**Background**
We make electronic toys and want a remote-control toy robot for children from six years: a humanoid figure that drives about on the floor, seems to walk, swings its arms, talks and plays music. The child steers it with an infrared handset and poses it by hand.

**Goals**
- Drive forwards and backwards and turn on the spot, at 0.2 m/s or more on a smooth indoor floor, with legs that move as if walking.
- Swing each arm on its own from hanging to level in front within one second, with a 10 g toy in the hand.
- Head, elbows and wrists turn by hand and stay where they are put.
- Lit eyes, speech and music.
- One hour of play on a charge, and a recharge within three hours.

**Constraints**
- 100,000 a year.
- With its arms hanging it stands in a space 350 mm high, 300 mm wide and 130 mm deep. Mass under 800 g.
- It stays upright on a 6° slope, whichever way it faces and wherever its arms are.
- A child may force an arm, push the toy along the floor, or press with 20 N on a hand or a sole, and nothing breaks.
- Toy tests to EN 71-1: 90 N down on a hand, 110 N down on the head, 0.34 N m of twist on the head and on a hand.
- The battery can be reached only with a tool.
- Given interfaces: the handset sends infrared modulated at 38 kHz, mostly from in front; the charging lead gives 5 V through a 2.5 x 0.7 mm barrel plug.
- We have a toolroom, plastics moulding, press work, printing and assembly lines. Suppliers cover turned, headed, cast and sintered metal, springs, rubber, textiles, motors, batteries, circuit boards and packaging.

**Design reasoning**

**What the brief loads**

Four things size this toy: its own weight on a slope, a level arm with a toy in its hand, the child's 20 N, and the EN 71-1 tests. I budget about 725 g. An arm is about 76 g of that, with its centre 50 mm from the shoulder. Held level with 10 g at 140 mm it needs 0.076 × 9.81 × 0.05 + 0.010 × 9.81 × 0.14 = 0.05 N m.

**Walking without balancing**

A robot that really steps must bring its weight over one foot each time. With the leg centres 94 mm apart and 33 mm of sole inside each, the mass must move 14 mm sideways. At 150 mm up that is a 5° lean at every step, with powered hips and ankles and sensing to match. I put driven wheels in the feet instead. Both feet together glide, opposed feet spin the toy, and feet that take turns at a faster and a slower speed slide one ahead of the other.

The legs must follow without letting the body tip. A single free hip pivot would let the torso fall over. Rigid legs would stand, but would not look like walking. So each thigh is a parallelogram: the thigh shell and a link beside it, 12 mm apart, both 45 mm between pivots. The torso stays parallel to the feet. The running clearances add up to about 0.5 mm over those 12 mm, so it can still rock by about 2.3° each way. A slot in the thigh stops the stride at 15°. A rocker in the pelvis ties the thighs, so that one swings back as the other swings forward and the body stays midway.

A push of 20 N at the sole acts 115 mm below the knee, which is 2.3 N m. With the leg swung right back, thigh and link are only 10 mm apart and carry it as opposite forces of 2300 / 10 = 230 N. On a 4 mm hip pin, up to 17 mm out from its support, that bends at 230 × 17 / 6.3 = 620 MPa. Soft wire would bend, so the pins are headed from 23MnB4 and hardened to class 10.9, which yields at 940 MPa. Both pins of a hip are pressed into one acetal block, where their opposite forces meet instead of in the thin shells. The block is keyed between the torso halves, and retaining washers keep the pins in.

**Feet that hold the slope**

The 130 mm depth limits the feet, and I use 116 mm. Two 30 mm tyred wheels share an axle 24 mm behind the ankle, and a 17 mm roller carries the toe 46 mm ahead of the ankle. With the mass centre about 150 mm up, the toy tips backwards at atan(24 / 150) = 9°. With both arms right back I estimate 7°.

Each foot has a size 130 motor, a worm on a 24-tooth wheel, and a 10:28 spur stage, which make 67:1. At 0.9 mN m the motor turns at about 9,800 rpm, so the wheels turn at 146 rpm and the toy runs at 0.23 m/s. At 41 % efficiency the axle gets 0.025 N m, or 1.7 N at the tyres of one foot. Rolling drag of a tenth of the weight is 0.7 N, so one foot can draw the body forward while the other stands on its locked wheels.

The worm locks when a child pushes the toy, and the tyres skid. With all the weight on one foot and friction of 0.8, the axle sees 7.1 × 0.8 × 15 = 85 N mm. I design for 0.1 N m and have left a clutch out of the feet, which doesn't cover a child who leans on the toy.

**Arms that may be forced**

One motor for both arms would save a drive, but the arms must move separately. A plain spur train of 3.6:1 steps would need five stages to reach 240:1. I use the foot's worm and ratios with one more stage of 36:10, which makes 242:1. After losses that gives 0.08 N m, and 0.10 N m at the current limit, against the 0.05 N m needed. Pulsed to 120°/s, an arm rises in 0.75 s.

A child's 20 N at 140 mm is 2.8 N m, which would strip these gears. So the last gear drives the output shaft through face teeth under an 8 N spring. At a mean radius of 5.6 mm, with flanks at 60°, they slip at 0.13 N m for friction of 0.2 and at 0.19 N m for 0.3. Friction sets much of this, so it must be tested with the production grease.

The shaft's tapered hexagon wedges in an acetal hub that turns in the torso. For the 90 N test the wrist hangs 44 mm outside the hub's outer bearing: 90 × 44 / 208 = 19 MPa in the 13 mm hub, well below acetal's yield of about 65 MPa. Crossed fins on the hub fill the elbow's stem, so that a push at the hand does not prise the shoulder shells apart at their single screw.

Gears are module 0.5. Each mesh pairs acetal with PA6, since acetal on acetal wears and squeaks. The worm wheels and the arms' middle gears run on 2 mm steel pins.

**Joints posed by hand**

Neck and wrists turn on flanged pegs, and the elbows on trunnions, all trapped between shell halves. Friction of plastic on plastic would change with every tenth of a millimetre, so a 1.5 mm rubber cord ring, squeezed to 1.2 mm, gives the drag. Moulded stops limit each joint; the neck's also protects its wires.

**Shells**

At 100,000 a year the shells are injection moulded in ABS, which takes tapping screws and cement. Walls are 1.8 mm, with 2 mm in the shoulders and 2.2 mm in the head, where patches and visor lie in recesses. Head, torso and arms part into front and back, the legs into two sides, so each shell comes from a two-plate mould with its ribs and screw posts along the pull. The hand needs slides for its finger lines, palm hole and wrist core. Coloured trims are separate mouldings, cemented on pegs or trapped in the seams. The visor is smoked polycarbonate that passes infrared. The axles are headed steel, and the tyres TPE.

**Power and wires**

Play takes about 2 W. A 3.7 V, 600 mAh cell holds 2.2 Wh, enough for 1.1 h. It lies in a pocket in the waist with 1.5 mm to swell. Each motor bridge limits its current at 0.2 V / 0.3 ohm = 0.67 A, so four stalled motors take 2.7 A from a cell with a 5 A cut-off. The controller stops a motor that stays at its limit for half a second, too short to trip the 2 A resettable fuse, and finds the arms' end stops the same way. Charging at 0.29 A takes 0.6 / 0.29 = 2.1 h, plus the slower end of the charge.

The main board stands in the chest, with switch and charging socket facing the back. A small board behind the visor carries the eye lights and the infrared receiver, and the speaker sits in the back of the head. Wires run up the hollow neck and down close to the leg pivots. The six plugs all differ, so none can be swapped.

**Assembly and service**

Gearboxes are closed first, then legs and arms as units. The front torso shell lies on its face and takes the rocker, the legs from the side, then cell, arms and head. Slack in the leads lets me plug in the board while the back is held off. Five screws close it. Collar and waist band are split at the seam, so the torso opens again.

**Check**

- Speed 0.2 m/s: met by calculation when both feet glide, at 0.23; not yet shown when it walks, at 0.205. In alternate pulses it would walk at only about 0.12, so the controller keeps both feet driving, by turns at 0.23 and 0.18, which averages (0.23 + 0.18) / 2 = 0.205 m/s; the legs swing more slowly for it. The feet change over every 0.9 s: one then gains 0.05 × 0.9 = 0.045 m on the other, and the stride allows 4 × 45 × sin 15° = 47 mm. From feet side by side the first change comes after half that time, 0.45 s. Nothing senses the stride, so unequal motors shift it until the slot stops a thigh and one foot drags the other; how it walks then is to be tested. The hips need a switch that senses the stride, also to stop with the feet level. 0.205 barely clears the need, so it must be timed, also on a low cell; if it is too slow, the slower foot must be driven faster and the feet change over later. Driving both ways, turning and walking motion: provided; straight running to be tested.
- Arm level within 1 s with 10 g: met by calculation, 0.75 s.
- Posed joints hold: to be tested.
- Eyes, speech and music: provided.
- One hour of play: 1.1 h calculated at 2 W, a thin margin. Driving without a pause takes more: at 0.35 N a foot each motor draws about 0.24 A, and the controller 0.1 A, which gives 0.6 / 0.58 = 1.03 h before any sound, and 0.6 / 0.83 = 0.72 h with the amplifier's 0.25 A. An hour with music therefore counts on pauses, and is to be tested with both feet driving; without pauses it needs a cell of at least 0.83 Ah, a larger pocket, and about 0.4 A of charging current to stay within 3 h. Recharge within 3 h: 2.1 h plus the slower end of the charge, to be tested.
- Space of 350 × 300 × 130 mm: met with the feet side by side, 312 mm high, 255 wide, 116 deep. Stopped at full stride it is 116 + 2 × 45 × sin 15° = 139 mm deep, a miss, so the controller has to bring the feet level before it stops, which takes the switch at the hips.
- Mass under 800 g: estimated at 650 to 725 g, to be weighed.
- 6° slope: estimated at 7° at worst, to be tested.
- Forced arm, 20 N on hand or sole: to be tested; the arm clutch's friction is the least certain part.
- Pushing along: missed when the child leans on the toy; otherwise to be tested.
- EN 71-1 loads: to be tested.
- Battery behind screws: met.
- Handset and charging lead: both provided for; infrared range to be tested.

I accept two weak spots. The torso rocks slightly on its legs. The arms have no position sensor and count timed pulses from their stops. A third can't stay: the feet have no clutch, so a child who leans on the toy while pushing it loads their gears beyond the 0.1 N m. Before release each foot needs a slip clutch that holds the 0.03 N m its motor gives at the current limit and slips below 0.1 N m. Face teeth like the arm's would slip at 0.06 to 0.08 N m under a 3.5 N spring, but the foot has no room for them: the lid leaves 1.4 mm beside the axle gear, and the worm wheel's teeth pass 3.2 mm from the axle's centre. The gearbox has to be laid out anew round the clutch, between the two wheels, and the slip tried with the production grease. The model has neither this clutch nor the switch at the hips.

design.py (build123d, millimetres) builds the pieces and their assembly, and ends with product, the parts list, where each made piece names the folder of its shop programs. Its other words: bodies: what moves as one, the first standing still; joins: how the copies of a body hold; joints: a tree, each at 0 in the pose drawn; flexible: thin and springy; stops: copies that meet at the end of a range; loops: pins that close a linkage; couples: gears, screws, belts and cables; rolls: how it runs on the floor; cables: drawn only; order: each copy with the way it comes from, and how far; show: about six seconds of the product at work; along: threaded on before the wire is fixed; yearly: how many are made in a year; spec: the ratings, loads, sizes and flows of such a product; drives: what moves each axis; tools: tool points with their payload. Part 1 of 3:

FILE: design.py
"""Infrared remote-control toy robot: moulded ABS shells, a worm drive in each foot and at each shoulder, one lithium cell."""

import math
from functools import cache

from build123d import *

# Each link is drawn in its own frame: X across, Y up, and Z the pull of its moulds, with the seam at Z = 0.
# Head, torso and arms part into front (+Z) and back; legs and gearboxes into two sides, with X pointing backward.
# Paired pieces are drawn for the robot's left side and mirrored for the right.

# ---- Mouldings: walls
WALL = 1.8
TRIM_WALL = 2.2  # of shells that carry a sunk inlay
RIB, WEB = 1.1, 1.4  # at their tips
DRAFT, RIB_DRAFT, BOSS_DRAFT = 2, 0.6, 0.9  # degrees; the halves meet in a slight ridge
PLAY = 0.1  # between pieces that lie in each other
RUN, JOINT_RUN, GEAR_RUN = 0.2, 0.25, 0.12  # running fits on the diameter: of pins and shafts, in the joints of the shells, of gears
GRIP = 0.08  # a press fit between mouldings
LINE_W, LINE_DEEP = 0.9, 0.6  # panel lines
TALL = 45  # past every skin
SCREW_D, SCREW_L, SHORT_SCREW_L = 2.3, 8, 6  # pan-head screws for plastics
PILOT_D, CLEAR_D, HEAD_ROOM = 1.85, 2.5, 4.8
POST_D, WELL_D, WELL_FLOOR, SOCKET = 4.6, 7, 2, 1.2  # a post enters a socket in the well of the other half
PEG_D, PEG_L = 2.4, 3  # the trims are cemented on their pegs
CORD, SQUEEZED = 1.5, 1.2  # friction rings, squeezed by a fifth
# Stops, pins and webs bear a child's 20 N at a hand or sole, 1.5 N m on the head and 1 N m on a hand, at 0.6 of yield.
LUG_W, KEY_W = 4.4, 3  # stop lugs and the elbow's keys

# ---- Axes
SHOULDER_X, SHOULDER_Z = 82, 243.5
SPLAY, FOREARM_SPLAY = 22, 9  # the upper arm and the forearm stand out from the body
ELBOW_AT = (-2, -47)  # in the upper arm
ELBOW_BENT, ELBOW_MOST = 22, 45  # as it stands, and as far as the shells let it bend
FOREARM_L = 63
WRIST_TURNED = 20
SHOULDER_RANGE, NECK_TURN, WRIST_TURN, STRIDE = (-20, 90), 45, 90, 15
THIGH_X, LEG_X = 40, 47  # seams of thigh and shin
HIP_Z, KNEE_Z = 163, 118
LINK_OFF = (12, -6)  # the link's pivots from hip and knee

# ---- Head: rows of height, half width, depth in front, depth behind
HEAD_ROWS = [(261, 13, 22, 13), (263, 18, 27, 19), (268, 22.5, 29.5, 24), (277, 25, 31.5, 27), (288, 25.5, 32, 28),
             (298, 25, 30.5, 27), (305, 22.5, 27, 24), (309.5, 17, 20, 18), (311.5, 9, 11, 10), (312, 4, 5, 5)]
VISOR = [(0, 294.7), (12, 294.5), (16, 305), (17.6, 304.5), (14.7, 293), (16.2, 281), (18.6, 268), (17, 267.5), (11.5, 280.5), (0, 280.3)]
INLAY_DEEP, VISOR_TIP = 1.1, 22.5
EYE_X, EYE_Z, EYE_D = 6.5, 287.5, 6
EAR_Z, EAR_D, EAR_X = 286, 22, (21, 22.2, 26.2)  # back of its flange, front of its flange, face
HEAD_SCREW, HEAD_JOINT = (0, 302.5), 11  # joint: where post and well meet, from the seam
EYE_BOARD, EYE_BOARD_AT, EYE_SCREW_X = (32, 14, 1), 22, 12
RECEIVER_WINDOW, VISOR_PEG = (4.5, 5), (11.5, 4.2)  # behind the visor: half widths and heights about the eyes
SPEAKER_Z, SPEAKER_SEAT = 281, 17
GRILLE = [(1.7, 10.5), (5.1, 9.5), (8.5, 6.5)]  # slots: place and half length
NECK_D, NECK_FLANGE, NECK_LIP, NECK_END = 14, 17.6, 1.6, 4.6  # below its lip the flange is notched for the stop

# ---- Torso: rows as for the head
CHEST_ROWS = [(194, 36, 27, 25.5), (201, 39, 29, 27.5), (211, 42.5, 31, 29.5), (218, 47, 32, 30.5), (228, 51.5, 33, 31),
              (240, 51, 33.5, 31), (250, 48, 31, 28), (257, 44, 23, 21), (261, 40, 12, 12)]
BACK_FLAT = [24, 24, 23, 22, 20.5, 18, 16.5, 15, 14]  # at each row, the half width between the creases of the back
WAIST_ROWS = [(187, 32.3, 23, 22), (217, 40.3, 27.5, 26.3)]  # under the band
BELT_ROWS = [(179, 38.5, 28.5, 26.5), (190, 37.5, 28.5, 26.5)]
LEDGE_ROWS = [(185, 36.4, 27.2, 25.4), (193, 36, 27, 25.2)]
PELVIS_X = 22.6
PELVIS_ROWS = [(144, 21.3, 11, 11), (147, 22.3, 18, 17), (155, PELVIS_X, 22.5, 22), (165, PELVIS_X, 24, 24), (184, PELVIS_X, 24.5, 24)]
APRON_ROWS = [(143, 15, 22.5, 14), (149, 15.6, 25.3, 21), (160, 16.5, 27.3, 24.8), (183.5, 18.5, 31, 25.6)]
ROOT_X = 64.5  # end of the arm's root
ROOT_ROWS = [(33, -17, 15, 25), (38, -18.5, 18.5, 25.5), (44, -18.5, 21, 24), (53, -16.8, 18.3, 20), (ROOT_X, -14.5, 14.5, 14.5)]  # x, below, above, depth
BAND_TOP = [(0, 198.3), (23, 198.7), (28, 201), (35, 210), (60, 213)]  # the chest's lower edge
BAND_T, BAND_PEG = 1.3, (14, 195.8)
CHEST_LINE = [(9, 225.5), (23, 225.5), (27, 220.5), (36, 219.5), (47, 216.4)]  # it runs out over the flank
CHEST_SLASH = [(12, 233.4), (14.5, 233.4), (28, 244.2), (28.2, 246.6)]
BUCKLE = [(7.5, 186.3), (9.4, BELT_ROWS[1][0])]  # a recess that runs out at the belt's upper edge
CHEST_PLATE = [(7.5, -16), (10.5, -13.5), (10.5, 13.5), (7.5, 16)]
CHEST_PLATE_AT, CHEST_PLATE_LEAN, CHEST_PEGS = (0, 220, 34.6), 5, [(0, 211), (0, 229)]
COLLAR_ROWS = [(224, 43, 32, 30), (246, 42, 34, 31.5), (259, 40.3, 35.5, 31.5), (264, 35.5, 35, 31), (277, 25.5, 32, 29.5)]
COLLAR_EDGE = {1: [(0, 236.2), (10.5, 236.4), (43, 262)], -1: [(0, 244.7), (17, 245), (43, 262)]}  # its lower edge in front and behind
COLLAR_RIM, COLLAR_FALL = [(15, 267), (27, 270.5), (50, 270.5)], {1: 9, -1: 1}  # its rim at the seam, and how it falls from there
COLLAR_PEG, COLLAR_FLOOR = (8, 251), 1.5
DECK_Z = 258.3  # top of the torso inside the collar
ROCKER_Z = 161.5  # the pelvis screw, on whose post the rocker turns
TORSO_SCREWS, TORSO_JOINT = [(42, 253), (-42, 253), (28.5, 185.5), (-28.5, 185.5), (0, ROCKER_Z)], 8
SWITCH_Z, JACK_Z = 238, 227
MAIN_BOARD, MAIN_BOARD_AT = (50, 42, 1.2), (0, 225, -21.9)
MAIN_SCREWS = [(20.5, 16.5), (-20.5, 16.5), (20.5, -15.5), (-20.5, -15.5)]  # on the board
CELL, CELL_AT = (41.5, 30, 6), (0, 182.7, 6)  # 603040 pouch cell
CELL_ROOM, CELL_TAPE, CELL_SWELL, CELL_STOP_X = 0.5, 0.3, 1.5, 6  # its pocket: beside, under and over it
ARM_DRIVE_X, CRADLE_Z = 19.5, 202
HIP_PIN_D, HIP_PIN_L, HIP_PIN_HEAD = 4, 36, (6.5, 1.3)
HIP_PIN_GRIP = 0.04  # the pins are pressed into the hip block
HIP_GROOVE, HIP_GROOVE_W, CLIP_D, CLIP_T = 3.2, 0.65, 7, 0.6  # for the retaining washer DIN 6799 3.2
BLOCK_X, BLOCK_EDGE, BLOCK_KEY, BLOCK_RIB = (5.9, 23.1), (4.5, 5.5), (5.4, 1.4), 1.3  # its ends; round its pins; half length and height
BLOCK_KEY_FRONT = 1.2  # its keys reach so little into the front half that a leg goes on from the side
ROCKER_T, ROCKER_HUB, ROCKER_BORE, ROCKER_NECK, ROCKER_X, ROCKER_BALL = 3.6, 11, 4.95, 3.8, 26.5, 5
ROCKER_AT = TORSO_JOINT + SOCKET + RUN + ROCKER_T / 2  # in front of the hips
HIP_WIRE_Z, HIP_WIRE_WAY, PLUG_WAY = 148.5, 3, (11, 6.5)  # a hole in the pelvis, and a window in the thigh that passes a plug

# ---- Arm: rows of height, inner side, outer side, depth
PAULDRON_ROWS = [(-23, -18, 19.5, 20), (-12, -19.3, 21, 22), (-2, -17.3, 21.5, 21.7), (8, -14, 21.3, 20.7), (15, -11.3, 18.5, 18),
                 (20, -7.3, 13.5, 12), (22, -3, 9, 6), (22.4, 0, 6, 3)]
PAULDRON_EDGE = [(26, -26), (13.5, -13), (-14, -21), (-25, -21.5)]
PAULDRON_LINES = [[(13.2, 15), (14.8, 4), (14, -4), (10.5, -7.5), (-13, -18.6)], [(-8.5, 12), (-10.3, -8), (-14.5, -12)]]
PATCH = [(-2.6, -2.3, 1), (10.6, -2.3, 1), (10.2, 30), (-2.2, 30)]
UPPER_ARM_END = -32
UPPER_ARM_ROWS = [(-29, -13.6, 14.2, 14.7), (-8, -15.5, 16.5, 17.5)]
ARM_RING_ROWS = [(UPPER_ARM_END, -14.4, 15, 15.5), (-24.5, -15.5, 16.2, 16.7)]
SHOULDER_SCREW, SHOULDER_JOINT = (3, -7), 2
HUB_D, HUB_FLANGE, HUB_X, HUB_SEAT_X, HUB_LUG = 13, 17, (46, 82), 50, 11.5
HUB_PLATE, HUB_WING, HUB_GRIPS = 4, 10, (71.5, 75.3)  # its plate, and the ribs that grip it
TAIL_T, TAIL_END = 3, 4  # the hub's tail in the elbow's stem: its fins, and its end over the elbow
PATCH_PEG = (4, 6)
STEM_D, STEM_FLANGE, STEM_TOP, BARREL_D, BARREL_W, TRUNNION_D = 16, 19, 26, 17, 18, 5  # the elbow inside
ELBOW_LUG_X, ELBOW_LUG_L, ELBOW_LUG_T = (4.4, 7.4), 20, 7  # two stop lugs, which straddle the forearm's upper screw
STEM_WAY = [(-9.9, -12), (9.9, -12), (9.9, 6), (8, 9), (8, 30), (-13.5, 30), (-13.5, 10), (-9.9, -3)]  # the slot in the forearm's top
FOREARM_ROWS = [(-FOREARM_L, -15.5, 15, 15.5), (-59, -17.5, 17, 18), (-49, -21, 21, 22.3), (-36, -21.8, 21.2, 23), (-19, -21, 19.7, 22),
                (-4, -19.3, 17.5, 19.8), (18, -16.5, 15.5, 17)]
FOREARM_TOP = [(-30, 6), (6.5, 7), (11.5, 15), (30, 15)]  # with the elbow guard on the outer side
FOREARM_SLOPE = 21  # its top falls toward the front
CUFF_ROWS = [(-60.5, -18.7, 18.2, 19), (-51, -22.4, 22.6, 23.7), (-42.5, -23.3, 23, 24.5)]
CUFF_EDGE = [(-30, -50), (13, -49), (19, -45.5), (30, -44.5)]
BAND_EDGE = [(-30, -21), (-14, -11), (8, -5.5), (13, 1), (19, -3), (30, -4)]
FOREARM_SCREWS, FOREARM_JOINT = [(0, -18), (0, -44)], 2
WRIST_D, WRIST_FLANGE, WRIST_LUG, WRIST_LUG_H, WRIST_STOP = 8, 11.4, 8.5, 3.2, 3.6
HAND_W, HAND_LEAN = 22, 18  # it leans toward the body
HAND = [(-5.5, -3), (6, -3, 1.5), (7.8, -9), (7.8, -25, 4), (3.5, -33.5, 4), (-6, -38.8, 5), (-18, -40),
        (-22, -38, 1), (-21.5, -35.5, 1), (-13, -35), (-7, -32, 3), (-5.5, -27)]
THUMB = [(-3, -8), (-11, -8.8, 4), (-16.8, -12.5, 4), (-18.8, -18.3, 1.2), (-15.4, -19.7, 1.2), (-13.3, -15.1, 2), (-9.5, -13.1), (-3, -13.5)]
HAND_CORE = [(-3.2, -6, 1), (5.4, -6, 2), (5.4, -24.3, 2), (1.7, -31.6, 2), (-5, -35.4, 0.6), (-6, -34.5, 0.6), (-3.2, -28)]
FINGER_LINE = [(8.4, -25.5), (3.5, -33.5), (-6, -38.8), (-18, -40), (-22, -39.8)]  # the fingers are one block with grooves
KNUCKLE, KNUCKLE_D, KNUCKLE_LINE = (0.3, -24.5), 10.6, -18.2
PALM_HOLE_D, PALM_HOLE_AT = 3, -21

# ---- Leg: rows of height, front, back, depth outward, depth inward
THIGH_ROWS = [(117, -21.5, 17, 18, 14), (126, -22, 19.5, 20.6, 16), (137, -21.8, 21.5, 20.5, 16.6), (150, -21, 22.5, 18.2, 16.7),
              (162, -20, 22, 14.3, 16.7), (170, -18, 19, 9.5, 16.3), (174.5, -13, 14, 5.5, 14)]
TONGUE = {1: 13, -1: 8.5}  # its sides from the thigh's seam
TONGUE_R = 18.3
THIGH_SIDE, THIGH_PEGS = [(-10.5, 139, 3), (12.5, 139, 3), (11.5, 168, 4), (-7.5, 168, 4)], [(-6, 147), (7, 162.5)]
THIGH_PLATE = [(0, -15.2), (11.6, -14.91), (8, 13), (6, 15.05), (0, 15.2), (-8, 15), (-10.3, 13), (-8.4, -14.99)]
THIGH_PLATE_AT, THIGH_PLATE_DEEP = (-24, 135), 7.6
THIGH_SCREWS, THIGH_JOINT = [(-11.5, 152), (-1, 140.5)], 2
LINK_W, LINK_T, EYE_WALL = 5.5, 5.8, 1.9
# Shin and foot are one moulding on each side: their seam runs unbroken from knee to toe, and the ankle discs are trim.
SHIN_ROWS = [(32, -24, 26, 23, 23), (47, -28, 29, 28.3, 28), (60, -29.5, 31.5, 30, 29.5), (78, -29.5, 32, 28.5, 29), (95, -27.5, 29, 26.3, 28),
             (106, -25, 25.5, 24, 26.5), (113, -21.5, 22.5, 21.5, 25.5), (122, -14.5, 14.5, 18, 24), (128, -8.5, 8.5, 15, 22), (130.5, -3, 3, 13.5, 21)]
SHIN_PANEL_ROWS = [(40, -30.5, -8, 18.5, 19.5), (55, -32, -8, 19.5, 20.5), (75, -32.3, -8, 18, 20.5), (92, -31, -8, 14.5, 20),
                   (104, -29.3, -8, 10.5, 18.5), (108, -26.3, -8, 9, 16.5)]
KNEE_GUARD_ROWS = [(92, -25, -8, 12, 17.5), (100, -26, -8, 17, 22), (108.5, -25, -8, 18.5, 23.5), (111.5, -21.5, -8, 16.5, 21.5)]
SHIN_LINE = [(-11, 61, 3), (17, 61, 3), (14, 97, 3), (-10, 97, 3)]  # round the panel on each side
CALF_STRIP, CALF_STRIP_HALF, CALF_STRIP_T = (77, 108), 10, 1  # raised, from the calf plate to the knee
KNEE_CAP_R, KNEE_CAP, KNEE_CAP_LEAN = 13, {1: 22.3, -1: 28.7}, 9
NOTCH_Z = 112
KNEE_SEAT = 11  # the thrust faces beside the thigh's tongue
SOLE_Z = 3  # over the floor
# The foot's rows: y, top, its flat share, depth outward, depth inward
FOOT_ROWS = [(-73, 21, 0.8, 19, 17), (-67, 24, 0.62, 28, 26), (-56, 29, 0.6, 34.5, 31.5), (-40, 36, 0.68, 37, 33.5), (-22, 43.5, 0.8, 37.5, 33.5),
             (-5, 51, 0.8, 37, 33.3), (15, 52, 0.8, 36.5, 33), (32, 47, 0.75, 33, 30.5), (42, 38, 0.7, 24, 22.5)]
INSTEP_ROWS = [(-51, 24, 35.5, 11.5), (-48, 24, 38.5, 13), (-33, 28, 50, 15.5), (-22, 28, 50.6, 16)]  # y, bottom, top, half width
WELT_Z, WELT_LOW, WELT_FOOT, WELT = 16, 9, SOLE_Z + 2, 0.6  # the raised band round the sole
TOE_MARK = (-64, -56, 4.2)  # the arrow on the toe: base, tip, half width
ANKLE_Z, ANKLE_R, ANKLE_LEAN, ANKLE_OUT = 33, 19, 7, {1: 40, -1: 36.3}
ANKLE_DISC_D, ANKLE_PEGS = 33, [(-9, ANKLE_Z), (9, ANKLE_Z)]
SHIN_PLATE, SHIN_PLATE_AT, SHIN_PLATE_DEEP = [(0, -9.1), (6.2, -9), (6.2, 6.3), (3.7, 9), (0, 9.1)], (-33.8, 60.3), 5
CALF_PLATE, CALF_PLATE_AT, CALF_PLATE_DEEP = [(0, -13.1), (9, -13), (12.5, 5), (8, 13), (0, 13.1)], (33, 67), 6.8
SHIN_SCREWS, SHIN_JOINT = [(0, KNEE_Z), (-18, 78), (-59, 12), (35, 33)], 12  # the heel's screw stands clear of the tyres
TYRE_D, TYRE_W, RIM_D, WHEEL_Z = 30, 6, 24, 9.7
AXLE_AT, WHEEL_WAY = (24, TYRE_D / 2), 25  # so far back that it stands on a 9 degree slope; the opening in the sole
ROLLER_Y, ROLLER_D, ROLLER_W = -46, 17, 14
PIN_D, PIN_L, ROLLER_PIN_L = 3, 16, 24

# ---- Drives
# Gears and their seats are moulded to 0.05 and run in silicone grease.
MODULE, PRESSURE_ANGLE, BACKLASH, SHIFT = 0.5, 20, 0.06, 0.4  # backlash: taken off each tooth; shift: of the pinions
PINION_TEETH, WHEEL_TEETH, IDLER_TEETH, CLUTCH_TEETH = 10, 24, 28, 36
WORM_PITCH_D, WORM_TURNS, WORM_FROM, WORM_REACH = 5, 6, 2.4, 8.3  # from the motor's face: to the worm, and to the wheel's centre
WORM_LEAD = math.pi * MODULE
MOTOR_D, MOTOR_FLATS, MOTOR_L, MOTOR_CAP, MOTOR_TABS, MOTOR_BOSS, SHAFT_D, SHAFT_L = 20.1, 15.1, 25, 5, 3, 6.1, 2, 9  # size 130
MOTOR_TAB_X = 6.6  # its solder tabs
MOTOR_RPM, MOTOR_TORQUE, MOTOR_STALL = 13000, 0.0009, 0.0037  # free; N m when rated; N m
MOTOR_IDLE_A, MOTOR_STALL_A = 0.15, 1.9
SENSE_VOLTS, SENSE_OHMS = 0.2, 0.3  # each bridge chops its motor's current at 0.67 A
WORM_YIELD, SPUR_YIELD = 0.45, 0.92
WORM_BORE = 1.91  # on the motor's knurled shaft
BOX_WALL, BOX_FLOOR, BOX_HALF, ARM_LID, BOX_JOINT = 1.35, 1.65, 9.3, 13.2, 1
PIN_FLOOR = 0.9  # under the gear pins, whose seats take a pin that is 0.5 over its length
WHEEL_Z_SPAN, IDLER_Z_SPAN, CLUTCH_Z_SPAN = (-2.4, 1.2, 6.2), (1.6, 4, 9.5), (5, 9)  # gear from, gear to, pinion to
AXLE_GEAR_SPAN = (IDLER_Z_SPAN[0], WHEEL_Z_SPAN[2])  # wide enough for a child who pushes the toy along
IDLER_ANGLE, ARM_WHEEL_ANGLE, FOOT_WHEEL_ANGLE = 215, -50, 135  # from each gear to the one that drives it
ARM_BOX = [(6, 11.4, 5), (-6, 11.4, 5), (-18.8, -3.1, 9.2), (-18.8, -25, 4), (-6.4, -30), (-6.4, -49, 2),
           (16.7, -49, 2), (16.7, -16), (18.8, -13), (18.8, -4.5, 5)]
ARM_BOX_SCREWS, ARM_PIN_L = [(12.4, -6.8), (-12.3, -20.5)], 20
FOOT_BOX = [(9.3, -9.3, 7), (9.3, 5, 6), (5.5, 12), (5.5, 23, 3), (-3.8, 27), (-3.8, 41.7, 2), (-26.9, 41.7, 2), (-26.9, -2, 4), (-19.5, -9.3, 4)]
FOOT_BOX_SCREWS, FOOT_PIN_L = [(-14.7, -2.8), (-1, 18.8)], 16
FOOT_BOX_SEATS, SEAT_D = [(-21, 7), (-15, 34)], 5.6
DOGS, DOG_H, DOG_R = 8, 0.7, (4.5, 7)  # the clutch's face teeth
OUTPUT_D, OUTPUT_END, OUTPUT_STEM, JOURNAL_D, JOURNAL_END = 8, 36, 4.9, 11.5, 17
OUTPUT_HEX, OUTPUT_HEX_FROM = 6.9, 20  # across flats at its root, from where it tapers
CLUTCH_SPRING = dict(wire=0.7, outer=6.6, active_coils=4, free_length=11.2, fitted_length=8.5)
SPRING_CUP_D = 7.6
# The clutch slips at about 0.2 N m when a child forces the arm; the motor gives half of that, and is guarded by its bridge.
AXLE_L, AXLE_CHAMFER, AXLE_JOURNAL, AXLE_SEAT, AXLE_COLLAR, AXLE_BEARING = 34, 0.2, 3, 3.5, 5, -1.2  # bearing: the face of the case's boss
WIRE_D, HEAD_WIRE_D, CELL_WIRE_D = 0.9, 0.7, 1.5  # 28, 30 and 22 AWG
SLEEVE, SLEEVE_SEAT = (2.5, 4.5, 8), 3.7  # bore, outside, length; slit and slipped over the wires, it grips them between two shells
SHIN_SLEEVE_AT = (5, 90)

# ---- Main board: keyed plugs between the gearboxes, no two of them alike
PITCH = {"XH": 2.5, "PH": 2, "ZH": 1.5}  # JST series for 3, 2 and 1 A
PLUGS = {"cell": (5, -4.3, "XH", ["CELL", "GND"]),  # place, series, and what each pin carries
         "left foot": (4.8, -17, "PH", ["LF1", "LF2"]), "right foot": (-4.8, -17, "PH", ["RF1", None, "RF2"]),
         "left arm": (4.8, -11.2, "ZH", ["LA1", "LA2"]), "right arm": (-4.8, -11.2, "ZH", ["RA1", None, "RA2"]),
         "head": (0, 18.5, "ZH", ["EYES", "IR", "GND", "VSYS", "SPK2", "SPK1"])}
BOARD_CORNER = 2
SWITCH_PINS, SWITCH_LEGS, JACK_PINS, PIN_HOLE, LEG_HOLE = (-2, 0, 2), (-4.1, 4.1), (-2, 2), 0.9, 1.5
SWITCH, SWITCH_LEVER, SWITCH_TRAVEL = (8.6, 4.4, 4.5), (2, 1.5, 6), 2
EYE_PADS = {"EYES": (-3, -5.3), "IR": (-1, -5.3), "GND": (1, -5.3), "VSYS": (3, -5.3)}

# ---- Loudspeaker, as sold
SPEAKER_PADS = {"SPK2": (1.35, -8.9, -3.9), "SPK1": (-1.35, -8.9, -3.9)}
SPEAKER_D = 28  # outside diameter
SPEAKER_H = 5  # depth over all
SPEAKER_RIM = 2  # width of the gasket on the rim
SPEAKER_RIM_H = 0.6  # gasket thickness
SPEAKER_TRAY = 2.6  # basket depth, rim to floor
SPEAKER_FLOOR = 22  # diameter of the basket's floor
SPEAKER_CUP = 13.5  # magnet cup diameter
SPEAKER_VENT = 2.2  # vents in the floor


# ======== Sculpting


def tan(angle):
    return math.tan(math.radians(angle))


def polar(r, angle, about=(0, 0)):
    return about[0] + r * math.cos(math.radians(angle)), about[1] + r * math.sin(math.radians(angle))


def pair(at):
    return [at, (-at[0], at[1])]


def mirrored(half):
    """An outline from its right half."""
    return [*half, *((-p[0], *p[1:]) for p in reversed(half) if p[0])]


def outward(a, b):
    """The normal on the right of the edge from a to b."""
    length = math.dist(a[:2], b[:2])
    return (b[1] - a[1]) / length, (a[0] - b[0]) / length


def mitre(point, m, n, by_m, by_n):
    """A corner between edges with the normals m and n, once these have moved out by so much."""
    cross = m[0] * n[1] - m[1] * n[0]
    if abs(cross) < 1e-6:
        return point[0] + m[0] * by_m, point[1] + m[1] * by_m
    return point[0] + (by_m * n[1] - by_n * m[1]) / cross, point[1] + (by_n * m[0] - by_m * n[0]) / cross


def outline(corners, grow=0.0, z=0.0):
    """A closed wire through corners (x, y) or (x, y, radius), grown all round."""
    if sum(a[0] * b[1] - a[1] * b[0] for a, b in zip(corners, [*corners[1:], corners[0]])) < 0:
        corners = corners[::-1]
    marks = []
    for k, corner in enumerate(corners):
        m, n = outward(corners[k - 1], corner), outward(corner, corners[(k + 1) % len(corners)])
        turn = math.copysign(1, m[0] * n[1] - m[1] * n[0])
        r = turn * max(corner[2] + turn * grow, 0.2) if len(corner) > 2 else 0
        centre = Vector(*mitre(corner, m, n, grow - r, grow - r), z)
        marks.append([centre + way.normalized() * r for way in (Vector(m), Vector(m) + Vector(n), Vector(n))])
    edges = []
    for mark, following in zip(marks, [*marks[1:], marks[0]]):
        if mark[0] != mark[2]:
            edges.append(Edge.make_three_point_arc(*mark))
        edges.append(Edge.make_line(mark[2], following[0]))
    return Wire(edges)


def pad(corners, z0=-3.0, z1=TALL, grow=0.0, taper=1.0, true_at=0.0, on=Plane.XY):
    """An outline drawn along Z. It has its size at true_at and narrows by taper; a cutter widens."""
    return Solid.make_loft([on * outline(corners, grow - (z - true_at) * tan(taper), z) for z in (z0, z1)], ruled=True)


def sloped(edge, fall, grow=0.0):
    """All that lies above an edge, which sinks by the angle fall as it leaves the seam."""
    corners = [*edge, (edge[-1][0], edge[-1][1] + TALL), (edge[0][0], edge[0][1] + TALL)]
    return Solid.make_loft([Pos(0, -z * tan(fall)) * outline(corners, grow * math.hypot(1, tan(fall)), z) for z in (-3, TALL)], ruled=True)


def oblong(x0, x1, y0, y1, *radius):
    return [(x0, y0, *radius), (x1, y0, *radius), (x1, y1, *radius), (x0, y1, *radius)]


def stroke(path, width):
    """The outline of a line of that width."""
    normals = [outward(a, b) for a, b in zip(path, path[1:])]
    sides = [[mitre(p, m, n, by, by) for p, m, n in zip(path, [normals[0], *normals], [*normals, normals[-1]])] for by in (width / 2, -width / 2)]
    return sides[0] + sides[1][::-1]


def turned(profile, at=(0, 0, 0), axis=(0, 0, 1)):
    """A solid of revolution from its (radius, height) corners."""
    seam = Vector(0, 0, -1) if abs(Vector(axis).normalized().Z) < 0.9 else Vector(0.6, -0.8, 0)
    place = Plane(at, z_dir=axis, x_dir=seam - Vector(axis).normalized() * seam.dot(Vector(axis).normalized()))
    return Solid.revolve(Face(Wire.make_polygon([place.from_local_coords((r, 0, h)) for r, h in profile])), 360, Axis(at, axis))


def rod(d, h0, h1, at=(0, 0, 0), axis=(0, 0, 1), taper=0.0):
    """A round bar, d across at h0, that swells by taper toward h1."""
    return turned([(0, h0), (d / 2, h0), (d / 2 + abs(h1 - h0) * tan(taper), h1), (0, h1)], at, axis)


def resampled(rows):
    """Rows at even steps, on curves that pass through the given ones and never overshoot them."""
    steps = [math.hypot(b[0] - a[0], max(abs(v - u) for u, v in zip(a[1:4], b[1:4]))) for a, b in zip(rows, rows[1:])]
    rates = [[(v - u) / h for u, v in zip(a, b)] for a, b, h in zip(rows, rows[1:], steps)]
    slopes = [rates[0], *([2 * p * q / (p + q) if p * q > 0 else 0 for p, q in zip(a, b)] for a, b in zip(rates, rates[1:])), rates[-1]]
    out, count = [], 2 * len(rows) - 2
    for i in range(count):
        s, k = i * sum(steps) / (count - 1), 0
        while k < len(steps) - 1 and s > steps[k]:
            s, k = s - steps[k], k + 1
        t, h = s / steps[k], steps[k]
        out.append([(1 + 2 * t) * (1 - t) ** 2 * a + t * (1 - t) ** 2 * h * p + t * t * (3 - 2 * t) * b + t * t * (t - 1) * h * q
                    for a, b, p, q in zip(rows[k], rows[k + 1], slopes[k], slopes[k + 1])])
    return out


def arch(low, high, depth, full):
    """The frame of a half section. full: how far its crown and its flank run straight, at the low and at the high side."""
    mid, half = (low + high) / 2, (high - low) / 2
    crown0, flank0, crown1, flank1 = (full * 2)[:4]
    return [(high, 0), (high - flank1 * depth * tan(DRAFT), flank1 * depth), (mid + crown1 * half, depth),
            (mid - crown0 * half, depth), (low + flank0 * depth * tan(DRAFT), flank0 * depth), (low, 0)]


def body(rows, wall=0.0, full=(0.42, 0.42), crisp=0.0, along="Y"):
    """Half of a link, lofted through rows (place, low side, high side, depth) and set in by wall. crisp sharpens its corners into facets."""
    rows = resampled(rows)
    frames = [arch(*row[1:4], row[4:] or full) for row in rows]
    wires = []
    for k, (row, frame) in enumerate(zip(rows, frames)):
        before, after = max(k - 1, 0), min(k + 1, len(rows) - 1)
        end = 1 - 2 * (row[0] - rows[0][0]) / (rows[-1][0] - rows[0][0])
        normals, moves = [outward(a, b) for a, b in zip(frame, frame[1:])], []
        for j, n in enumerate(normals):
            slope = sum((frames[after][i][c] - frames[before][i][c]) * n[c] for i in (j, j + 1) for c in (0, 1)) / 2 / (rows[after][0] - rows[before][0])
            moves.append(wall * (slope * end - math.hypot(1, slope)))
        normals, moves = [(0, -1), *normals, (0, -1)], [2, *moves, 2]
        corners = [Vector(mitre(p, *normals[j:j + 2], *moves[j:j + 2])) for j, p in enumerate(frame)]
        poles = [corners[0]]
        for a, b, c in zip(corners, corners[1:], corners[2:]):
            poles += [b + (a - b) * crisp, b, b + (c - b) * crisp] if crisp else [b]
        places = [(p.X, row[0] + end * (wall + p.Y * tan(DRAFT / 2)), p.Y) for p in [*poles, corners[-1]]]
        places = [(u, v, d) if along == "Y" else (v, u, d) for u, v, d in places]
        spans = len(places) - 2
        wires.append(Wire([Edge.make_bspline(places, [0, 0, *range(spans + 1), spans, spans], 2), Edge.make_line(places[-1], places[0])]))
    return above(Solid.make_loft(wires, ruled=len(wires) == 2), -1 if wall > 0 else 0)


def above(shape, z=0.0):
    return shape.split(Plane.XY.offset(z), Keep.TOP)


def centred(rows, side):
    """Rows of a symmetric link, for its front (1) or back (-1)."""
    return [(z, -half, half, front if side > 0 else back) for z, half, front, back in rows]


def sided(rows, side):
    """Rows of a leg, for its outer (1) or inner (-1) half."""
    return [(*row[:-2], row[-2] if side > 0 else row[-1]) for row in rows]


def flipped(shape, plane=Plane.XY):
    return shape.mirror(plane)


def depth_of(shape, at):
    """How far a skin stands from the seam at that place."""
    return max(point.Z for point, _ in shape.find_intersection_points(Axis((*at, 0), (0, 0, 1))))


# ======== Features of the mouldings


def rib(x0, x1, y0, y1, tip=-2.0):
    return pad(oblong(x0, x1, y0, y1), tip, taper=-RIB_DRAFT, true_at=max(tip, 0))


def post(at, tip, d=POST_D, core=PILOT_D):
    """A boss from the wall down to tip, cored to the wall, with a lead-in."""
    return turned([(core / 2 + 0.3, tip), (d / 2 - 0.2, tip), (d / 2, tip + 0.3), (d / 2 + (TALL - tip) * tan(BOSS_DRAFT), TALL),
                   (core / 2 - (TALL - tip) * tan(RIB_DRAFT), TALL), (core / 2, tip + 0.4)], (*at, 0))


def pin_boss(at, tip, deep):
    """A boss with a blind seat for the end of a steel pin."""
    r = PIN_D / 2 + 0.03
    return turned([(r + 0.3, tip), (r + 1.4, tip), (r + 1.4 + (TALL - tip) * tan(BOSS_DRAFT), TALL),
                   (0.75, TALL), (1.15, tip + deep), (r, tip + deep), (r, tip + 0.3)], (*at, 0))


def peg(at, floor):
    r = PEG_D / 2
    return turned([(0, floor - PEG_L), (r - 0.3, floor - PEG_L), (r, floor - PEG_L + 0.3), (r, floor + 0.7), (0, floor + 0.7)], (*at, 0))


def peg_boss(at, floor):
    return rod(POST_D, floor - PEG_L + 0.1, TALL, (*at, 0), taper=BOSS_DRAFT)


def peg_hole(at, floor):
    return rod(PEG_D + 2 * PLAY, floor - PEG_L - 1, TALL, (*at, 0))


def half_shell(skin, room, side, screws, joint, inside=(), added=(), cut=()):
    """One half of a housing. The half on +Z has the posts, and the other one the wells from which they are screwed."""
    with BuildPart() as shell:
        add(skin)
        if side > 0:
            add(room.cut(*inside, *(post(at, joint) for at in screws)), mode=Mode.SUBTRACT)
        else:
            tip, floor, seat = -joint - SOCKET, -joint + WELL_FLOOR, POST_D / 2 + PLAY
            add(room.cut(*inside, *(rod(WELL_D + 0.1, tip, TALL, (*at, 0), taper=BOSS_DRAFT) for at in screws)), mode=Mode.SUBTRACT)
            added = [*added, *(rod(WELL_D, tip, 0.5, (*at, 0), taper=BOSS_DRAFT) for at in screws)]
            bore = [(0, tip - 1), (seat + 0.2, tip - 1), (seat, -joint), (CLEAR_D / 2, -joint), (CLEAR_D / 2, floor), (HEAD_ROOM / 2, floor),
                    (HEAD_ROOM / 2 + (TALL - floor) * tan(BOSS_DRAFT), TALL), (0, TALL)]
            cut = [*cut, *(turned(bore, (*at, 0)) for at in screws)]
        if added:
            add(list(added))
        if cut:
            add(list(cut), mode=Mode.SUBTRACT)
    return shell.part if side > 0 else flipped(shell.part)


def screw_seats(frame, screws, joint, side=1):
    """Where the screws of a housing bear."""
    return [frame * Pos(x, y, side * (joint - WELL_FLOOR)) * Rot(X=90 + 90 * side) for x, y in screws]


def bevelled(corners, back, bevel, on=Plane.XY, taper=1.0):
    """A plate with its face on the plane and a bevelled rim."""
    return Solid.make_loft([on * outline(corners, grow, z) for grow, z in (((back - bevel) * tan(taper), -back), (0, -bevel), (-bevel * 1.2, 0))], ruled=True)


def tabs(corners, back, grow=0.0):
    """The two tabs by which a plate is trapped behind the walls of both halves."""
    low, high = (pick(x for x, y in corners) for pick in (min, max))
    return pad(oblong(low - 1.2, high + 1.2, -5, 5), -back - grow, 1.2 - back + grow, grow, taper=0)


def trapped_plate(corners, back):
    with BuildPart() as plate:
        add([bevelled(corners, back, 1.2), tabs(corners, back)])
        add(pad(corners, -back - 1, -1.7, -1.7), mode=Mode.SUBTRACT)
    return plate.part


def plate_seat(corners, back, at, way, side):
    """In one half of a leg: the ribs that back a trapped plate, and its window. way: -1 in front, 1 behind."""
    place = plate_place(at, way)
    edge = max(-way * side * x for x, y in corners)
    x0, x1 = sorted((at[0] - way * (back + 1.6), at[0] + way * 3))
    ribs = [rib(x0, x1, at[1] + y - RIB / 2, at[1] + y + RIB / 2, edge - 1.5) for y in (-3, 3)]
    window = [place * pad(corners, -back - PLAY, 6, PLAY + back * tan(1), taper=0), place * tabs(corners, back, PLAY)]
    return ribs, [w if side > 0 else flipped(w) for w in window]


def plate_place(at, way):
    return Pos(*at) * Rot(Y=90 * way)


# ======== Head
# The forms of this and the other links give one half, and set in by wall they give its hollow.

X_AXIS, Y_AXIS = (1, 0, 0), (0, 1, 0)
RING_Z = DECK_Z - WALL - SQUEEZED  # the neck's flange presses a friction ring against the deck


@cache
def skull(side, wall):
    return body(centred(HEAD_ROWS, side), wall, (0.52, 0.48) if side > 0 else (0.55, 0.55), 0.48 if side > 0 else 0)


def visor_pegs():
    x, high = VISOR_PEG
    return [(at, depth_of(skull(1, INLAY_DEEP), at)) for way in (1, -1) for at in pair((x, EYE_Z + way * high))]


def ear_profile(grow):
    back, flange, face = EAR_X
    return [(0, back - grow), (EAR_D / 2 + 1.5 + grow, back - grow + 0.15), (EAR_D / 2 + 1.5 + grow, flange + grow), (EAR_D / 2 + grow, flange + grow + 0.1)]


def head_half(side):
    r, top = NECK_D / 2, HEAD_ROWS[0][0] + 1
    neck = turned([(0, RING_Z - NECK_END - 0.4), (NECK_FLANGE / 2, RING_Z - NECK_END), (NECK_FLANGE / 2, RING_Z - 0.05), (r, RING_Z + 0.05),
                   (r, DECK_Z), (r + 2, DECK_Z + 0.1), (r + 2, top), (0, top)], axis=Y_AXIS)
    with BuildPart() as skin:
        add([skull(side, 0), above(neck)])
        if side < 0:  # the ends of this notch meet the torso's stop
            apex = (0, -(LUG_W / 2 + 0.06) / math.sin(math.radians(NECK_TURN)))
            notch = [apex, *(polar(NECK_FLANGE + 5, 90 + s * NECK_TURN, apex) for s in (1, -1))]
            add(pad(notch, 0, NECK_END, taper=0, on=Plane((0, RING_Z - NECK_LIP, 0), x_dir=X_AXIS, z_dir=(0, -1, 0))), mode=Mode.SUBTRACT)
    inside = [rib(*sorted((s * (EAR_X[0] - 1.6), s * 30)), EAR_Z + y - RIB / 2, EAR_Z + y + RIB / 2) for s in (1, -1) for y in (-7, 7)]
    cut = [turned([*ear_profile(PLAY), (EAR_D / 2 + PLAY, 30), (0, 30)], (0, EAR_Z, 0), (s, 0, 0)) for s in (1, -1)]
    cut.append(turned([(0, RING_Z - NECK_END - 1), (r - WALL, RING_Z - NECK_END - 1), (r - WALL, top - 1.2), (SLEEVE_SEAT / 2, top - 1),
                       (SLEEVE_SEAT / 2, top + 3), (0, top + 3)], axis=Y_AXIS))  # wire way
    if side > 0:
        inside += [post((s * EYE_SCREW_X, EYE_Z), EYE_BOARD_AT + EYE_BOARD[2]) for s in (1, -1)]
        inside += [peg_boss(*p) for p in visor_pegs()]
        cut += [pad(mirrored(VISOR), VISOR_TIP - PLAY, grow=PLAY, taper=-RIB_DRAFT, true_at=VISOR_TIP) - skull(1, INLAY_DEEP),
                *(peg_hole(*p) for p in visor_pegs())]
        wide, high = RECEIVER_WINDOW
        cut.append(pad(oblong(-wide, wide, EYE_Z - high, EYE_Z + high, 1), 26, taper=-1, true_at=30)
                   + [rod(EYE_D, 26, TALL, (s * EYE_X, EYE_Z, 0), taper=1) for s in (1, -1)])
    else:
        seat = SPEAKER_SEAT
        inside.append(turned([(14.3, seat - 1.8), (15.2, seat - 1.8), (16.2, TALL), (12, TALL), (13, seat), (14.1, seat)], (0, SPEAKER_Z, 0)))
        cut += [pad(oblong(s * x - 0.75, s * x + 0.75, SPEAKER_Z - 1 - half, SPEAKER_Z - 1 + half, 0.6), seat + 1, taper=-1, true_at=25)
                for x, half in GRILLE for s in (1, -1)]
    return half_shell(skin.part, skull(side, TRIM_WALL), side, [HEAD_SCREW], HEAD_JOINT, inside, cut=cut)


def make_head_front():
    return head_half(1)


def make_head_back():
    return head_half(-1)


def make_visor():
    with BuildPart() as visor:
        add(skull(1, -0.15) & pad(mirrored(VISOR), VISOR_TIP, true_at=VISOR_TIP, taper=RIB_DRAFT))
        add(skull(1, INLAY_DEEP - PLAY), mode=Mode.SUBTRACT)
        add([peg(*p) for p in visor_pegs()])
    return visor.part


def make_ear_disc():
    back, flange, face = EAR_X
    r = EAR_D / 2
    with BuildPart() as ear:
        with BuildSketch(Plane.XZ):
            with BuildLine():
                Polyline((0, face - 1.6), (r - 1.7, face - 1.9), (r - 1.5, back + 0.1), (r + 1.5, back + 0.15), (r + 1.45, flange),
                         (r, flange), (r - 0.1, face - 0.9), (r - 0.8, face - 0.4))
                RadiusArc((r - 0.8, face - 0.4), (0, face), -(r - 0.8) ** 2 / 0.8 - 0.2)
                Line((0, face), (0, face - 1.6))
            make_face()
        revolve(axis=Axis.Z)
    return ear.part


def circuit_board(size, holes):
    with BuildPart() as board:
        with BuildSketch():
            RectangleRounded(*size[:2], BOARD_CORNER)
            for d, places in holes:
                with Locations(*places):
                    Circle(d / 2, mode=Mode.SUBTRACT)
        extrude(amount=size[2])
    return board.part


EYE_SCREWS = [(EYE_SCREW_X, 0), (-EYE_SCREW_X, 0)]


def make_eye_board():
    return circuit_board(EYE_BOARD, [(CLEAR_D, EYE_SCREWS), (PIN_HOLE, EYE_PADS.values())])


def make_main_board():
    switch, jack = SWITCH_Z - MAIN_BOARD_AT[1], JACK_Z - MAIN_BOARD_AT[1]
    pins = [(x, switch) for x in SWITCH_PINS] + [(x, jack) for x in JACK_PINS]
    return circuit_board(MAIN_BOARD, [(CLEAR_D, MAIN_SCREWS), (PIN_HOLE, pins), (LEG_HOLE, [(x, switch) for x in SWITCH_LEGS])])


# ======== Torso


@cache
def chest(side, wall):
    if side < 0:
        return body([(*row, flat / row[2], 0.55) for row, flat in zip(centred(CHEST_ROWS, side), BACK_FLAT)], wall, crisp=0.33)
    return body(centred(CHEST_ROWS, side), wall, (0.55, 0.55))


@cache
def waist(side, wall):
    return body(centred(WAIST_ROWS, side), wall, (0.72, 0.7))


@cache
def belt(side, wall):
    return body(centred(BELT_ROWS, side), wall, (0.74, 0.72))


@cache
def collar_form(side, wall):
    return body(centred(COLLAR_ROWS, side), wall, (0.4, 0.46), 0.07)


def collar_zone(side, grow):
    return pad(mirrored([*COLLAR_EDGE[side], (COLLAR_EDGE[side][-1][0], 290)]), grow=grow, taper=-RIB_DRAFT)


def band_zone(grow, bottom, taper):
    return pad(mirrored([(BAND_TOP[-1][0], bottom), *BAND_TOP[::-1]]), grow=grow, taper=taper)


@cache
def torso_form(side, wall):
    root = body([(x, SHOULDER_Z + low, SHOULDER_Z + high, d) for x, low, high, d in ROOT_ROWS], wall, along="X")
    deck = collar_form(side, TRIM_WALL + PLAY + wall) & pad(oblong(-60, 60, 200, DECK_Z), grow=-wall, taper=RIB_DRAFT)
    with BuildPart() as form:
        add([chest(side, wall), root, flipped(root, Plane.YZ)])
        add([collar_zone(side, wall), band_zone(wall, 170, -RIB_DRAFT)], mode=Mode.SUBTRACT)
        add([above(deck & collar_zone(side, wall + 3), -wall / 2), waist(side, wall)])
        add([belt(side, wall), body(centred(LEDGE_ROWS, side), wall, (0.74, 0.72))])
        add([body(centred(PELVIS_ROWS, side), wall, (0.8, 0.8)), body(centred(APRON_ROWS, side), wall, (0.76, 0.86), 0.2)])
    return form.part


def collar_pegs(side):
    return [(at, depth_of(collar_form(side, TRIM_WALL + PLAY), at)) for at in pair(COLLAR_PEG)]


def band_pegs(side):
    return [(at, depth_of(waist(side, 0), at)) for at in pair(BAND_PEG)]


def chest_pegs():
    return [(at, depth_of(chest(1, 0), at)) for at in CHEST_PEGS]

def motor_cradle(s, side):
    """A rib with a notch round the motor's end of an arm gearbox."""
    reach = max(-s * side * x for x, y, *_ in ARM_BOX if y < -40)
    notch = oblong(*sorted((s * (ARM_DRIVE_X - BOX_HALF - PLAY), s * (ARM_DRIVE_X + BOX_HALF + PLAY))), CRADLE_Z - 5, CRADLE_Z + 5)
    return rib(*sorted((s * (ARM_DRIVE_X - BOX_HALF - 2.5), s * 50)), CRADLE_Z, CRADLE_Z + RIB) - pad(notch, z1=reach + PLAY, taper=RIB_DRAFT, true_at=reach)


def block_outline():
    """The hip block, as it is seen in the frame of a thigh."""
    wide, high = BLOCK_EDGE
    return oblong(-wide, LINK_OFF[0] + wide, HIP_Z + LINK_OFF[1] - high, HIP_Z + high)


def cell_pocket():
    """A sleeve on the front half that shuts the cell off from the motors; it leaves room to swell."""
    x, floor, middle = CELL_AT
    room = oblong(x - CELL[0] / 2 - CELL_ROOM, x + CELL[0] / 2 + CELL_ROOM, floor - CELL_TAPE, floor + CELL[2] + CELL_SWELL)
    mouth = middle - CELL[1] / 2 - CELL_ROOM
    return pad(room, mouth, grow=RIB, taper=-RIB_DRAFT, true_at=mouth) - pad(room, mouth - 1, TALL + 1, taper=RIB_DRAFT, true_at=mouth)


def torso_half(side):
    pegs = collar_pegs(side) + band_pegs(side) + (chest_pegs() if side > 0 else [])
    case, lid = ARM_DRIVE_X - BOX_HALF - 0.3, ARM_DRIVE_X + ARM_LID + 0.4
    (front, bottom), _, (back, top), _ = block_outline()
    keys, deep = [sum(BLOCK_X) / 2 + way * (BLOCK_KEY[0] + 0.15) for way in (-1, 1)], -front if side > 0 else back
    pad_top = CELL_AT[1] - 1 if side > 0 else BELT_ROWS[0][0] + 1  # in front it runs into the cell's pocket
    inside = [peg_boss(*p) for p in pegs]
    added, cut = [], [peg_hole(*p) for p in pegs]
    cut.append(rod(NECK_D + JOINT_RUN, DECK_Z - 4, DECK_Z + 1, axis=Y_AXIS))
    for s in (1, -1):
        def across(x0, x1):
            return sorted((s * x0, s * x1))

        way = (s, 0, 0)
        inside += [rib(*across(lid, lid + 1.3), SHOULDER_Z - 10, SHOULDER_Z + 8.5), motor_cradle(s, side)]  # seats of the gearbox
        inside += [rib(*across(HUB_SEAT_X - 1.5, HUB_SEAT_X), SHOULDER_Z - 25, SHOULDER_Z + 25)]  # inner seat of the arm's hub
        # The hip block lies in a rib and in a pad on the wall, with its keys between them
        inside += [rib(*across(keys[0] - BLOCK_RIB, keys[0]), 140, top + 5), rib(*across(keys[1], PELVIS_X), 140, pad_top)]
        low = SHOULDER_Z - 12 if side > 0 else MAIN_BOARD_AT[1] + MAIN_BOARD[1] / 2 + 1
        inside += [rib(*across(case - RIB, case), low, DECK_Z - 1, 3)]  # it backs the gearbox and props the deck
        if side < 0:
            inside += [rib(*across(case - RIB, case), SHOULDER_Z - 12, low + 1, 1 - MAIN_BOARD_AT[2])]  # and runs on behind the board
        cut += [rod(JOURNAL_D + 2 * PLAY, lid - 1, lid + 3, (0, SHOULDER_Z, 0), way), rod(HUB_D + JOINT_RUN, HUB_SEAT_X - 3, ROOT_X + 1, (0, SHOULDER_Z, 0), way)]
        cut += [rod(HIP_WIRE_WAY, 17, 25, (0, HIP_WIRE_Z, 0), way),
                pad(oblong(*across(BLOCK_X[0] - 1, BLOCK_X[1] + 1), bottom, top), z1=deep, taper=RIB_DRAFT, true_at=deep)]
        if side > 0:
            cut.append(pad(oblong(*across(BLOCK_X[0] - 1, BLOCK_X[1] + 1), ROCKER_Z - ROCKER_HUB / 2, ROCKER_Z + ROCKER_HUB / 2),
                           z1=ROCKER_AT + ROCKER_T / 2 + 0.4, taper=RIB_DRAFT, true_at=ROCKER_AT))  # the rocker's way
        stop_x = across(HUB_SEAT_X - 0.5, ROOT_X - 1)  # stops for the hub's lug
        if side > 0:
            high, out = polar(LUG_W / 2, 90 - SHOULDER_RANGE[0], polar(HUB_LUG, -SHOULDER_RANGE[0]))
            inside.append(rib(*stop_x, SHOULDER_Z + high - 0.8, SHOULDER_Z + high - 0.8 + RIB, out + 0.03))
            cut.append(pad([(s * x, y) for x, y in stroke(CHEST_LINE, LINE_W)], 10, taper=-RIB_DRAFT, true_at=22) - chest(1, LINE_DEEP))
            cut.append(pad([(s * x, y) for x, y in CHEST_SLASH], 10, taper=-1, true_at=30) - chest(1, LINE_DEEP))
        else:
            shelf, tip = SHOULDER_Z - LUG_W / 2 - 0.06, HUB_FLANGE / 2 + 0.3
            inside.append(rib(*stop_x, shelf - RIB, shelf, tip))
            inside += [rib(*across(x, x + RIB), SHOULDER_Z - 22, shelf - RIB / 2, tip + 0.1) for x in (HUB_SEAT_X + 3.5, HUB_SEAT_X + 8)]  # gussets
    x, floor, middle = CELL_AT
    stop = side * middle + CELL[1] / 2 + CELL_ROOM + PLAY
    inside += [rib(x + s * CELL_STOP_X - RIB / 2, x + s * CELL_STOP_X + RIB / 2, floor - 1, floor + CELL[2] + 2, stop) for s in (1, -1)]
    if side > 0:
        inside.append(cell_pocket())
        added.append(cell_pocket().split(Plane.XY.offset(0.5), Keep.BOTTOM))
        inside += [rib(-RIB / 2, RIB / 2, *span, ROCKER_AT + ROCKER_T / 2 + RUN)
                   for span in ((140, ROCKER_Z - POST_D / 2 + 0.4), (ROCKER_Z + POST_D / 2 - 0.4, top + 3))]  # they brace the rocker's post
        cut.append(pad(mirrored(BUCKLE), BELT_ROWS[1][2] - LINE_DEEP, taper=-1, true_at=28))
    else:
        inside += [rib(x - 2.2, x + 2.2, BELT_ROWS[0][0], y - 2) for x, y in TORSO_SCREWS if BELT_ROWS[0][0] < y < BELT_ROWS[1][0]]
        low = RING_Z - NECK_END  # the neck's stop, which reaches under the flange's lip
        inside += [rib(-LUG_W / 2, LUG_W / 2, low, RING_Z - NECK_LIP - 0.25, NECK_D / 2 - WALL + 0.2),
                   rib(-LUG_W / 2 - 0.15, LUG_W / 2 + 0.15, low - 0.15, DECK_Z - 1, NECK_FLANGE / 2 + 0.3)]
        inside += [post((x, MAIN_BOARD_AT[1] + y), -MAIN_BOARD_AT[2]) for x, y in MAIN_SCREWS]
        cut += [pad(oblong(-3.5, 3.5, SWITCH_Z - 2.5, SWITCH_Z + 2.5), 24, taper=-3, true_at=29), rod(4.6, 24, TALL, (0, JACK_Z, 0), taper=3)]
    return half_shell(torso_form(side, 0), torso_form(side, WALL), side, TORSO_SCREWS, TORSO_JOINT, inside, added, cut)


def make_torso_front():
    return torso_half(1)


def make_torso_back():
    return torso_half(-1)


def make_hip_block():
    """It grips both pins of a hip, so that they stand firm and their opposite loads meet in it and not in the shells"""
    half, (key, high) = (BLOCK_X[1] - BLOCK_X[0]) / 2, BLOCK_KEY
    (front, bottom), _, (back, top), _ = block_outline()
    r = (HIP_PIN_D - HIP_PIN_GRIP) / 2
    pockets = [oblong(r + 2, back - WALL, LINK_TOP[1] + r + 2, top - WALL, 1), oblong(front + WALL, LINK_TOP[0] - r - 2, bottom + WALL, HIP_Z - r - 2, 1)]
    bore = [(0, -half), (r + 0.3, -half), (r, 0.3 - half), (r, half - 0.3), (r + 0.3, half), (0, half)]
    with BuildPart() as block:
        for corners, reach in ((block_outline(), half), (oblong(-BLOCK_KEY_FRONT, LINK_TOP[0], bottom - high, top + high), key)):
            with BuildSketch():
                Polygon(*corners, align=None)
            extrude(amount=reach, both=True, taper=RIB_DRAFT)
        for pocket in pockets:
            core = pad(pocket, WALL / 2, half + 1, taper=-1, true_at=half)
            add([core, flipped(core)], mode=Mode.SUBTRACT)
        add([turned(bore, (*at, 0)) for at in ((0, HIP_Z), LINK_TOP)], mode=Mode.SUBTRACT)
    return block.part


def make_hip_rocker():
    """Its balls lie in slots of the thighs: as one leg swings forward the other swings back, and the body stays midway"""
    hub, neck = ROCKER_HUB / 2, ROCKER_NECK / 2
    with BuildPart() as rocker:
        add(drafted_both_ways([(-ROCKER_X, -neck + 0.3), (0, -hub, 20), (ROCKER_X, -neck + 0.3), (ROCKER_X, neck - 0.3), (0, hub, 20), (-ROCKER_X, neck - 0.3)],
                              ROCKER_T / 2, ROCKER_T / 2, 0.5))
        with Locations(*pair((ROCKER_X, 0))):
            Sphere(ROCKER_BALL / 2)
        Box(3 * ROCKER_X, 2 * ROCKER_HUB, ROCKER_T, mode=Mode.INTERSECT)
        Hole(ROCKER_BORE / 2)
    return rocker.part


def collar_half(side):
    floor = DECK_Z + PLAY
    with BuildPart() as collar:
        add(collar_form(side, 0) & pad(mirrored([*COLLAR_EDGE[side], (COLLAR_EDGE[side][-1][0], 290)]), grow=-PLAY, taper=RIB_DRAFT))
        add(collar_form(side, TRIM_WALL) - rib(-60, 60, floor, floor + COLLAR_FLOOR), mode=Mode.SUBTRACT)
        add([sloped(mirrored(COLLAR_RIM[::-1])[::-1], COLLAR_FALL[side]), rod(NECK_D + 5, floor - 1, floor + 3, axis=Y_AXIS)], mode=Mode.SUBTRACT)
        add([peg(*p) for p in collar_pegs(side)])
    return collar.part if side > 0 else flipped(collar.part)


def make_collar_front():
    return collar_half(1)


def make_collar_back():
    return collar_half(-1)


def band_half(side):
    with BuildPart() as band:
        add(waist(side, -BAND_T - PLAY) & band_zone(-PLAY, LEDGE_ROWS[-1][0], RIB_DRAFT))
        add(body(centred(WAIST_ROWS, side), -PLAY, (0.72, 0.7)), mode=Mode.SUBTRACT)
        add([peg(*p) for p in band_pegs(side)])
    return band.part if side > 0 else flipped(band.part)


def make_waist_band_front():
    return band_half(1)


def make_waist_band_back():
    return band_half(-1)


def make_chest_plate():
    face = Plane(CHEST_PLATE_AT, x_dir=X_AXIS, z_dir=(0, -tan(CHEST_PLATE_LEAN), 1))
    with BuildPart() as plate:
        add(bevelled(mirrored(CHEST_PLATE), 6, 1.1, face, CHEST_PLATE_LEAN + 1))
        add(chest(1, -PLAY), mode=Mode.SUBTRACT)
        add([peg(*p) for p in chest_pegs()])
    return plate.part


# ======== Arm

HUB_IN_ARM = Rot(Z=-SPLAY) * Pos(-SHOULDER_X, 0)
STEM_IN_FOREARM = Rot(Z=SPLAY - FOREARM_SPLAY)
STEM_SEAT = UPPER_ARM_END + WALL + 0.4  # the stem's flange lies on the upper arm's floor
PALM = Pos(0, HAND[0][1]) * Rot(Z=-HAND_LEAN) * Pos(0, -HAND[0][1])
WRIST_RING = WALL + SQUEEZED  # from the hand's shoulder, which the ring draws against the forearm, to the peg's flange


@cache
def pauldron(wall):
    return body(PAULDRON_ROWS, wall, (0.56, 0.54))


@cache
def shoulder_form(wall):
    with BuildPart() as form:
        add(pauldron(wall))
        add(pad([*PAULDRON_EDGE, (-25, -40), (26, -40)], grow=wall, taper=-1, true_at=10), mode=Mode.SUBTRACT)
        add([body(UPPER_ARM_ROWS, wall), body(ARM_RING_ROWS, wall)])
    return form.part


def patch_peg():
    return PATCH_PEG, depth_of(pauldron(INLAY_DEEP - 0.2), PATCH_PEG)


@cache
def shoulder_half(side):
    x, key, (well, level) = ELBOW_AT[0], STEM_D / 2 + 2, SHOULDER_SCREW
    braces = [(STEM_TOP + ELBOW_AT[1] - 2, level - POST_D / 2 + 0.4), (level + POST_D / 2 - 0.4, PATCH_PEG[1] - POST_D / 2 + 0.6)]
    inside = [rib(-20, 20, STEM_TOP + ELBOW_AT[1] - 2.6, STEM_TOP + ELBOW_AT[1] - 1.4),  # upper seat of the elbow's stem
              rib(x - 0.7, x + 0.7, STEM_SEAT + 2.1, STEM_TOP + ELBOW_AT[1] - 2, STEM_D / 2 + 0.3),  # it holds the stem's flange down
              *(rib(well - RIB / 2, well + RIB / 2, *span, HUB_D / 2 + 1) for span in braces),  # they brace the screw's boss from both sides
              *(HUB_IN_ARM * rib(at, at + RIB, -HUB_WING - 1, 25, HUB_PLATE / 2 + 0.05) for at in HUB_GRIPS), peg_boss(*patch_peg())]
    cut = [HUB_IN_ARM * rod(HUB_D + PLAY, ROOT_X - 2, HUB_X[1] + 0.5, axis=X_AXIS),
           rod(STEM_D + PLAY, UPPER_ARM_END - 1, STEM_TOP + ELBOW_AT[1], (x, 0, 0), Y_AXIS),
           pad(oblong(x - key - PLAY, x + key + PLAY, UPPER_ARM_END - 1, STEM_SEAT + 0.2), z1=KEY_W / 2 + 0.05, taper=0),
           pad(PATCH, grow=PLAY, taper=-RIB_DRAFT) - pauldron(INLAY_DEEP - 0.2), peg_hole(*patch_peg())]
    cut += [pad(stroke(line, LINE_W), 8, taper=-RIB_DRAFT, true_at=15) - pauldron(LINE_DEEP) for line in PAULDRON_LINES]
    return half_shell(shoulder_form(0), shoulder_form(TRIM_WALL - 0.2), side, [SHOULDER_SCREW], SHOULDER_JOINT, inside, cut=cut)


def make_shoulder_front_left():
    return shoulder_half(1)


def make_shoulder_back_left():
    return shoulder_half(-1)


def make_shoulder_front_right():
    return mirror(shoulder_half(1), Plane.YZ)


def make_shoulder_back_right():
    return mirror(shoulder_half(-1), Plane.YZ)


@cache
def make_shoulder_patch_a():
    """Left front and right back. The strip over the crown parts on the seam, so that the shoulder can be opened."""
    with BuildPart() as patch:
        add(pauldron(-0.45) & pad(PATCH, taper=RIB_DRAFT, true_at=5))
        add(pauldron(INLAY_DEEP - 0.2 - PLAY), mode=Mode.SUBTRACT)
        add(peg(*patch_peg()))
    return patch.part
